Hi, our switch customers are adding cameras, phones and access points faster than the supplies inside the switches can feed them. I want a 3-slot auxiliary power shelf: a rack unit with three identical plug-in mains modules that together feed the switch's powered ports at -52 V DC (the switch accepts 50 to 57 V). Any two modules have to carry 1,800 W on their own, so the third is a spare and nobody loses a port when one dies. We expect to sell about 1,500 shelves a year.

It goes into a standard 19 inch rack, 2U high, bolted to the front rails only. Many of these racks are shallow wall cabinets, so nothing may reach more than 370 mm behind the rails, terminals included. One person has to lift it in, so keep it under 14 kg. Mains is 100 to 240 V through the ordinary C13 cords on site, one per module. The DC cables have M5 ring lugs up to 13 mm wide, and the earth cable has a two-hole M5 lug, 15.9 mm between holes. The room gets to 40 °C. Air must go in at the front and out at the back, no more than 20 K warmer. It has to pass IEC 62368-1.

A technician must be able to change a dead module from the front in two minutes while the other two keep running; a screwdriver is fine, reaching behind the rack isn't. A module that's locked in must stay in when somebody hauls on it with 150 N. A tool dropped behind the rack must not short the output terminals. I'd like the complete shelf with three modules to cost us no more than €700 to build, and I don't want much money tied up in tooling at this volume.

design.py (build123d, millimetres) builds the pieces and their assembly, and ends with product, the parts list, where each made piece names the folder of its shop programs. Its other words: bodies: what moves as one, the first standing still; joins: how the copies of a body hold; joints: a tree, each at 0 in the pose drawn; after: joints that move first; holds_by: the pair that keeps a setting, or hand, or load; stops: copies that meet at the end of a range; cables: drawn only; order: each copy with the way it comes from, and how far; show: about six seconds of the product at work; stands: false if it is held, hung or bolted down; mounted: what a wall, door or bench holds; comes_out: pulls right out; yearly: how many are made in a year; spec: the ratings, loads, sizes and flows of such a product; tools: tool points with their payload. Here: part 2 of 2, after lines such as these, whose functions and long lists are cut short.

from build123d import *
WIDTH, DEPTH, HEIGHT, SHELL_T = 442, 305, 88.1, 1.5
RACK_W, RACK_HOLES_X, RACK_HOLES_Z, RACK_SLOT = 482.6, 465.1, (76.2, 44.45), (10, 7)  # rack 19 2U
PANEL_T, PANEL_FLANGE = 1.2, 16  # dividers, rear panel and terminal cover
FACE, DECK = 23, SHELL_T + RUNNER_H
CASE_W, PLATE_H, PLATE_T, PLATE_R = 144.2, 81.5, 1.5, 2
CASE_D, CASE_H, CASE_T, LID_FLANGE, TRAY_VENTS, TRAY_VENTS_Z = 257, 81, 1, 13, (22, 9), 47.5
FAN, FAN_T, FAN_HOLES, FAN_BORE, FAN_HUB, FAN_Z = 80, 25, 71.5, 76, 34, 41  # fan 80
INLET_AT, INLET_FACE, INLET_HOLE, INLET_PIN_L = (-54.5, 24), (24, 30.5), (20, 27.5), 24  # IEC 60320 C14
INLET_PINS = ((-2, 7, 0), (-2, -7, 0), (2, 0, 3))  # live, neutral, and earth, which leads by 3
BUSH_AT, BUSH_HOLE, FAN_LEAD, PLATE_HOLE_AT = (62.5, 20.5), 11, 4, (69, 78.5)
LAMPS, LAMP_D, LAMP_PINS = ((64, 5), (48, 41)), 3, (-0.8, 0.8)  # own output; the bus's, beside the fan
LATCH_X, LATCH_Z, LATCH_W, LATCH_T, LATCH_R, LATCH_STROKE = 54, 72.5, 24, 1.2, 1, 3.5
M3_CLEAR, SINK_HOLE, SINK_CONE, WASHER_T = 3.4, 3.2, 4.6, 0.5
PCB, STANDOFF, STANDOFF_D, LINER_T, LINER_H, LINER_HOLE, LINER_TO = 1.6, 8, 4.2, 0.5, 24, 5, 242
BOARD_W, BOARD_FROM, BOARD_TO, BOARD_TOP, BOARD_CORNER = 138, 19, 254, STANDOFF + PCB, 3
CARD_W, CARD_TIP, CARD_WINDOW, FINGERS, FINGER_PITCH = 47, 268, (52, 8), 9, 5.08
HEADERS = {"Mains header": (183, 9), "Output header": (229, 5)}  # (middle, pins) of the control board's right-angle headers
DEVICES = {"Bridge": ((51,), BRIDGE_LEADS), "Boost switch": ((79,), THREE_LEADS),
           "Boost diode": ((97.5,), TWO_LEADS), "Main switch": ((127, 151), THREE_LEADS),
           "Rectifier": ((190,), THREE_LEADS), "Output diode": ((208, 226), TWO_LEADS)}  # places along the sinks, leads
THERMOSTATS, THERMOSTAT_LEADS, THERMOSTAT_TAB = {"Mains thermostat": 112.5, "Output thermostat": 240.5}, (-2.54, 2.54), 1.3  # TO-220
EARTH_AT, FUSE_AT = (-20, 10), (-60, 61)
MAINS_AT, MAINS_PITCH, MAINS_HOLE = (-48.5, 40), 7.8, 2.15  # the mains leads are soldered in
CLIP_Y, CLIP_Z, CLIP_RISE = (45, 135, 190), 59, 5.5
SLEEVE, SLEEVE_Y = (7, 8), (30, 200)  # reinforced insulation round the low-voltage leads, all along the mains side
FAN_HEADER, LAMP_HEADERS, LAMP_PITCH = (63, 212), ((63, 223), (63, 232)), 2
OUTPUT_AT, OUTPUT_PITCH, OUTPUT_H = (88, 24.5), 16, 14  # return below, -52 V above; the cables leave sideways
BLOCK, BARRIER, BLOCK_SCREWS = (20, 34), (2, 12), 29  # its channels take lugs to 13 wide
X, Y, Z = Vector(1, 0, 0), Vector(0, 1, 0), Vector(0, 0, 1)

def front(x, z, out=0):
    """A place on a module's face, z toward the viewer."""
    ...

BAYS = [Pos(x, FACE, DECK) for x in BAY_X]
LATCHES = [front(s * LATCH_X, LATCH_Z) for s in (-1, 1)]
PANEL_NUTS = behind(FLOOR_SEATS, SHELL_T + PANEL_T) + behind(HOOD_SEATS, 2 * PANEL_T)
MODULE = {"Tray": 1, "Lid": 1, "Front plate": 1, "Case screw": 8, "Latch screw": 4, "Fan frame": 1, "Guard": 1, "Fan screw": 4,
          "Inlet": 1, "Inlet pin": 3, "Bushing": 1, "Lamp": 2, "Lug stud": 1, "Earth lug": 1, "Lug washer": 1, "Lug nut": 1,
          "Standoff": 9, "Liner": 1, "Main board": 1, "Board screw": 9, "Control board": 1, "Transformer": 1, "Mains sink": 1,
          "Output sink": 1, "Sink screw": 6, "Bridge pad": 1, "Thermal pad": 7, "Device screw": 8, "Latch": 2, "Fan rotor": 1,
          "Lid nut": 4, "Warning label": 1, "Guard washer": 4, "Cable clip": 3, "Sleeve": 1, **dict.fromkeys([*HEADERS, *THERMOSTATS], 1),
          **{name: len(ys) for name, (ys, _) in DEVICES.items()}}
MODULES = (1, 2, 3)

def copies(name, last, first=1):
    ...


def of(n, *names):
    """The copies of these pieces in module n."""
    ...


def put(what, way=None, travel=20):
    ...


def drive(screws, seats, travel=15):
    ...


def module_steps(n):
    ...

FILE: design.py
def leads(n):  # the plugs of the fan's and lamps' leads are left out
    """Mains, earth, fan and lamp leads of module n, each from end to end."""
    def lead(d, colour, *points):
        return {"d": d, "finish": f"{colour} plastic",
                "through": [[f"module {n}", tuple(BAYS[n - 1].position + at), tuple(way)] for at, way in points]}

    def clipped(dx, dz):
        return [((CASE_W / 2 - CASE_T - CLIP_RISE + dx, y, CLIP_Z + dz), Y) for y in SLEEVE_Y]

    def into(x, y, rise):
        return [((x, y, BOARD_TOP + rise), -Z), ((x, y, BOARD_TOP), -Z)]

    live, neutral, earth = [((INLET_AT[0] + x, INLET_PIN_L + 2.5 - ahead, INLET_AT[1] + z), Y) for x, z, ahead in INLET_PINS]
    x, y, bush = *MAINS_AT, Vector(BUSH_AT[0], 0, BUSH_AT[1])
    return [lead(2.8, "brown", live, *into(x - MAINS_PITCH / 2, y, 8)),
            lead(2.8, "blue", neutral, *into(x + MAINS_PITCH / 2, y, 2)),
            lead(2.8, "green", earth, ((-40, 22, 20), -Y), ((EARTH_AT[0] - 13, EARTH_AT[1], CASE_T + 2), X)),
            lead(FAN_LEAD, "black", ((FAN / 2, -2, BUSH_AT[1]), X - Y), (bush - 4 * Y, Y), (bush + 6 * Y, Y), *clipped(0, 1.4), *into(*FAN_HEADER, 30)),
            *[lead(1.3, colour, ((a + pin, 10, b), Y), *clipped(dx + pin, -1.2), *into(u, v + end * LAMP_PITCH, 30))
              for (a, b), dx, (u, v) in zip(LAMPS, (1.5, -1.5), LAMP_HEADERS)
              for colour, pin, end in zip(("dark grey", "black"), LAMP_PINS, (-0.5, 0.5))]]


def made(folder, material, finish):
    return {"folder": folder, "material": material, "finish": finish}


def bought(name, finish, material, grams, **more):
    return {"bought": name, "finish": finish, "material": material, "grams": grams, **more}


def male(d, pitch, start, end):
    return [{"male": True, "d": d, "pitch": pitch, "from": [0, 0, start], "to": [0, 0, end]}]


GREY, GALVANISED = "#4d575b paint", ("galvanised steel DX51D", "zinc steel")
FAN_NAME, INLET_NAME = "fan 80 x 25 48 V 7 W 65 CFM 130 Pa, with locked-rotor alarm", "IEC 60320 C14 snap-in inlet 250 V 10 A, 125 V 15 A"
BLOCK_NAME, EAR_Z = "two-pole barrier terminal block 100 A with M5 studs, solder pins and M3 brass inserts", STANDOFF - PANEL_T
SUNK = bought("countersunk screw M3x5, small head 4.6", "zinc steel", "steel", 0.3, threads=male(3, 0.5, -0.8, -5))

product = {
    "name": "Three-bay 2U auxiliary power shelf",
    "yearly": 1500,
    "pieces": {
        "Base": made("base", "steel DC01", GREY),
        "Cover": made("cover", "steel DC01", GREY),
        "Divider": made("divider", "steel DC01", GREY),
        "Rear panel": made("rear_panel", *GALVANISED),
        "Terminal cover": made("terminal_cover", *GALVANISED),
        "End piece": made("end_piece", "PC V0", "black plastic"),
        "Guide pin": made("guide_pin", "cold-heading steel C10C", "zinc steel"),
        "Backplane": made("backplane", "FR4", "green plastic"),
        "Tray": made("tray", *GALVANISED),
        "Lid": made("lid", *GALVANISED),
        "Front plate": made("front_plate", *GALVANISED),
        "Latch": made("latch", "steel DC01", "zinc steel"),
        "Liner": made("liner", "PC V0", "black plastic"),
        "Main board": made("main_board", "FR4", "green plastic"),
        "Control board": made("control_board", "FR4", "green plastic"),
        "Mains sink": made("mains_sink", "aluminium 6063-T6", "aluminium"),
        "Output sink": made("output_sink", "aluminium 6063-T6", "aluminium"),
        "Fan frame": bought(FAN_NAME, "black plastic", "PBT-GF30 V0", 90),
        "Fan rotor": bought(FAN_NAME, "black plastic", "PBT-GF30 V0", 50),
        "Guard": bought("wire finger guard 80", "chrome", "steel", 17),
        "Inlet": bought(INLET_NAME, "black plastic", "PA6-GF30 V0", 8),
        "Inlet pin": bought(INLET_NAME, "nickel", "brass", 1.5),
        "Bushing": bought("slit square grommet for an 11 x 11 hole", "#33291f rubber", "rubber EPDM", 0.5),
        "Lamp": bought("snap-in panel LED 3 mm green 2 V 5 mA", "#0c2412 plastic", "PC V0", 0.3),
        "Earth lug": bought("crimp ring terminal M4, 1.5 mm2", "tin", "copper", 1),
        "Socket": bought("card-edge power socket 2 x 9, pitch 5.08, 10 A a contact", "black plastic", "PBT-GF30 V0", 12),
        "Output stud": bought(BLOCK_NAME, "tin", "brass", 18, threads=male(5, 0.8, OUTPUT_H, OUTPUT_H + 10)),
        "Terminal block": bought(BLOCK_NAME, "black plastic", "PBT-GF30 V0", 12, threads=[
            {"male": False, "d": 3, "pitch": 0.5, "from": [x, 0, EAR_Z], "to": [x, 0, 0]} for x in (-BLOCK_SCREWS / 2, BLOCK_SCREWS / 2)]),
        "Fuse holder": bought("solder-in holder for a MAXI blade fuse, 80 A", "black plastic", "PBT-GF30 V0", 12),
        "Output fuse": bought("MAXI blade fuse 60 A 58 V", "#1e5ac0 plastic", "PA6 V0", 6),
        **{name: bought(f"right-angle pin header 1 x {pins}, pitch 5.08", "black plastic", "PBT-GF30 V0", 1) for name, (_, pins) in HEADERS.items()},
        "Mains thermostat": bought("bimetal thermostat TO-220 67F100, closes at 100 C", "black plastic", "PPS-GF40", 2),
        "Output thermostat": bought("bimetal thermostat TO-220 67L100, opens at 100 C", "black plastic", "PPS-GF40", 2),
        "Transformer": bought("resonant transformer ETD44 1100 W, 15 : 4 + 4, leakage 15 uH, magnetising 60 uH, reinforced insulation, loss 12 W", "#c9a227 plastic", "ferrite", 210),
        "Bridge": bought("bridge rectifier GBJ 800 V 25 A, loss 18 W", "black plastic", "epoxy", 7),
        "Boost switch": bought("MOSFET TO-247 650 V 60 A, loss 20 W", "black plastic", "epoxy", 6),
        "Boost diode": bought("SiC diode TO-247 650 V 20 A, loss 6 W", "black plastic", "epoxy", 6),
        "Main switch": bought("MOSFET TO-247 650 V 30 A, loss 7 W", "black plastic", "epoxy", 6),
        "Rectifier": bought("double Schottky diode TO-247 170 V 2 x 40 A, loss 16 W", "black plastic", "epoxy", 6),
        "Output diode": bought("diode DO-247 200 V 60 A, loss 7 W", "black plastic", "epoxy", 6),
        "Cable clip": bought("self-adhesive cable clip 8 mm", "black plastic", "PA6 V0", 1),
        "Warning label": bought("self-adhesive label 80 x 40, deadly voltage: unplug, wait and measure before opening", "#f2b705 plastic", "PC V0", 0.8),
        "Sleeve": bought("silicone glass sleeving 7 x 0.5, 4 kV", "white rubber", "silicone", 3),
        "Bridge pad": bought("insulating thermal pad 32 x 24, 0.25 thick, 3 W/mK", "grey rubber", "silicone", 0.5),
        "Thermal pad": bought("insulating thermal pad TO-247, 0.25 thick, 3 W/mK", "grey rubber", "silicone", 0.3),
        "Case screw": SUNK, "Floor screw": SUNK,
        **{name: {"bought": "ISO7045 M3x6"} for name in ("Panel screw", "Board screw", "Sink screw")},
        "Latch screw": bought("pan head screw M3x6 with locking patch", "zinc steel", "steel", 0.6, threads=male(3, 0.5, 0, -6)),
        "Fan screw": bought("pan head screw M3x30 with locking patch", "blackened steel", "steel", 1.8, threads=male(3, 0.5, 0, -30)),
        "Device screw": bought("pan head screw M3x10 with captive spring washer", "zinc steel", "steel", 0.9, threads=male(3, 0.5, 0, WASHER_T - 10)),

        "Guard washer": {"bought": "ISO7089 M3"}, "Panel nut": {"bought": "CLINCH M3"}, "Lid nut": {"bought": "CLINCH M3"},
        "Post": {"bought": "STANDOFF M4x8"}, "Standoff": {"bought": "STANDOFF M3x8"},
        "Earth stud": {"bought": "STUD M5x12"}, "Lug stud": {"bought": "STUD M4x8"},
        "Terminal washer": bought("toothed lock washer DIN 6797 M5", "zinc steel", "spring steel", 0.2),
        # these bond the rear panel, and so the earth studs, to the base, whose rear flanges and threads are left bare
        "Bonding washer": bought("toothed lock washer DIN 6797 M3", "zinc steel", "spring steel", 0.05),
        "Lug washer": bought("toothed lock washer DIN 6797 M4", "zinc steel", "spring steel", 0.1),
        "Terminal nut": {"bought": "ISO4032 M5"}, "Lug nut": {"bought": "ISO4032 M4"},
    },
    "bodies": {
        "shelf": ["Base-1"],
        **{f"module {n}": of(n, *[name for name in MODULE if name not in ("Latch", "Fan rotor")]) for n in MODULES},
        **{f"rotor {n}": of(n, "Fan rotor") for n in MODULES},
        **{f"latch {k}": [f"Latch-{k}"] for k in range(1, 7)},
    },
    "joins": [
        ["Cover-1", "Base-1", "weld"],  # all welds are spot welds
        *[[copy, host, "weld"] for copy in copies("Divider", 2) for host in ("Base-1", "Cover-1")],
        # all pressed parts are self-clinching, and all glued ones self-adhesive
        *[[copy, "Rear panel-1", "press"] for copy in copies("Post", 6) + copies("Earth stud", 2) + copies("Panel nut", 5)],
        *[[copy, "Backplane-1", "solder"] for copy in copies("Socket", 3) + copies("Output stud", 2) + ["Fuse holder-1"]],
        ["Output fuse-1", "Fuse holder-1", "press"],
        ["End piece-1", "Rear panel-1", "glue"],
        *[[copy, f"{host}-{n}", kind] for n in MODULES for host, kind, names in (
            ("Tray", "press", ("Standoff", "Lug stud")), ("Tray", "glue", ("Liner", "Cable clip")), ("Lid", "press", ("Lid nut",)), ("Lid", "glue", ("Warning label",)),
            ("Front plate", "snap", ("Inlet", "Lamp", "Bushing")),
            ("Sleeve", "clamp", ("Cable clip",)), ("Control board", "solder", HEADERS),
            ("Main board", "solder", ("Transformer", *HEADERS, *DEVICES, *THERMOSTATS))) for copy in of(n, *names)],
    ],
    "joints": [
        *[{"name": f"pull {n}", "type": "slide", "on": "shelf", "moves": f"module {n}", "at": tuple(BAYS[n - 1].position),
           "axis": [0, -1, 0], "range": [0, FACE + CARD_TIP], "comes_out": True,
           "after": {f"latch {k}": LATCH_STROKE for k in (2 * n - 1, 2 * n)}} for n in MODULES],
        # both screws of a latch clamp it, and are slackened a turn before it slides
        *[{"name": f"latch {k}", "type": "slide", "on": f"module {(k + 1) // 2}", "moves": f"latch {k}",
           "at": tuple((BAYS[(k - 1) // 2] * LATCHES[(k - 1) % 2]).position), "axis": [0, 0, -1], "range": [0, LATCH_STROKE],
           "holds_by": [f"Latch screw-{2 * k}", f"Latch-{k}"]} for k in range(1, 7)],
        *[{"name": f"fan {n}", "type": "hinge", "on": f"module {n}", "moves": f"rotor {n}",
           "at": tuple((BAYS[n - 1] * front(0, FAN_Z)).position), "axis": [0, -1, 0]} for n in MODULES],
    ],
    "stops": [
        *[{"joint": f"pull {n}", "at": 0, "between": [f"Tray-{n}", "Base-1"]} for n in MODULES],
        *[{"joint": f"latch {k}", "at": at, "between": [f"Latch-{k}", f"Latch screw-{2 * k}"]} for k in range(1, 7) for at in (0, LATCH_STROKE)],
    ],
    "cables": [cable for n in MODULES for cable in leads(n)],

    "order": [
        put(["Base-1"]), put(copies("Divider", 2), Z, 90), put(["Cover-1"], Z),
        {"group": "back", "steps": [
            put(["Rear panel-1"]), put(copies("Post", 6), Y), put(copies("Earth stud", 2), -Y),
            *drive(copies("Panel nut", 5), PANEL_NUTS),
            {"group": "backplane", "steps": [put(["Backplane-1"]), put(copies("Socket", 3), -Y),
                                             put([*copies("Output stud", 2), "Terminal block-1"], Y), put(["Fuse holder-1"], Y)]},
            put(["@backplane"], -Y, 40), put(copies("Guide pin", 6), -Y), put(copies("Panel screw", 8, 7), Y, 30)]},
        put(["@back"], Y, 50), put(copies("Bonding washer", 4), Y), put(copies("Panel screw", 4), Y), put(copies("Floor screw", 3), -Z),
        put(copies("Terminal washer", 4), Y), put(copies("Terminal nut", 4), Y),
        put(["End piece-1"], Y, 30), put(["Terminal cover-1"], Y, 30), put(copies("Panel screw", 6, 5), Y, 30), put(["Output fuse-1"], Y),
        *[step for n in MODULES for step in ({"group": f"module {n}", "steps": module_steps(n)}, put([f"@module {n}"], -Y, 300))],
        {"put": copies("Latch", 6), "path": [[0, 0, -LATCH_STROKE], [0, -40, 0]]}, put(copies("Latch screw", 12), -Y, 40),
    ],
    "show": [
        {"light": True, "seconds": 0.5},
        {"move": {f"fan {n}": 1080 for n in MODULES}, "seconds": 2, "steady": True},
        {"move": {"latch 3": LATCH_STROKE, "latch 4": LATCH_STROKE}, "seconds": 0.5},
        {"move": {"pull 2": 200, "fan 1": 1800, "fan 3": 1800}, "seconds": 1.5},
        {"move": {"pull 2": 0, "fan 1": 2520, "fan 3": 2520}, "seconds": 1.5},
        {"move": {"latch 3": 0, "latch 4": 0}, "seconds": 0.5},
    ],
    "stands": False, "mounted": ["Base-1"],
    "spec": {
        "size": [RACK_W, None, HEIGHT], "grams": 12000, "amps": {"Output stud-1": 40.4},
        "volts": 230, "watts": 2100,  # it takes 100 to 240 V, and draws about 2,390 W to give these 2,100
        "live": {f"Mains sink-{n}": 325 for n in MODULES},  # all bare metal on the mains side inside a module is live too
        "mates": [["Base-1", "rack 19 2U"], ["Inlet-1", "C14"], ["Fan frame-1", "fan 80"], ["Front plate-1", "fan 80 seat"]],
        # any module swaps so; both its latches free it, and their screws stay in the plate
        "swap": {"pull": [0, -1, 0], "grip": "Fan frame-2", "release": "latch 3", "tools": True},
        "air": {"in": [0, -1, 0], "watts": 286, "rise": 15},
    },
}
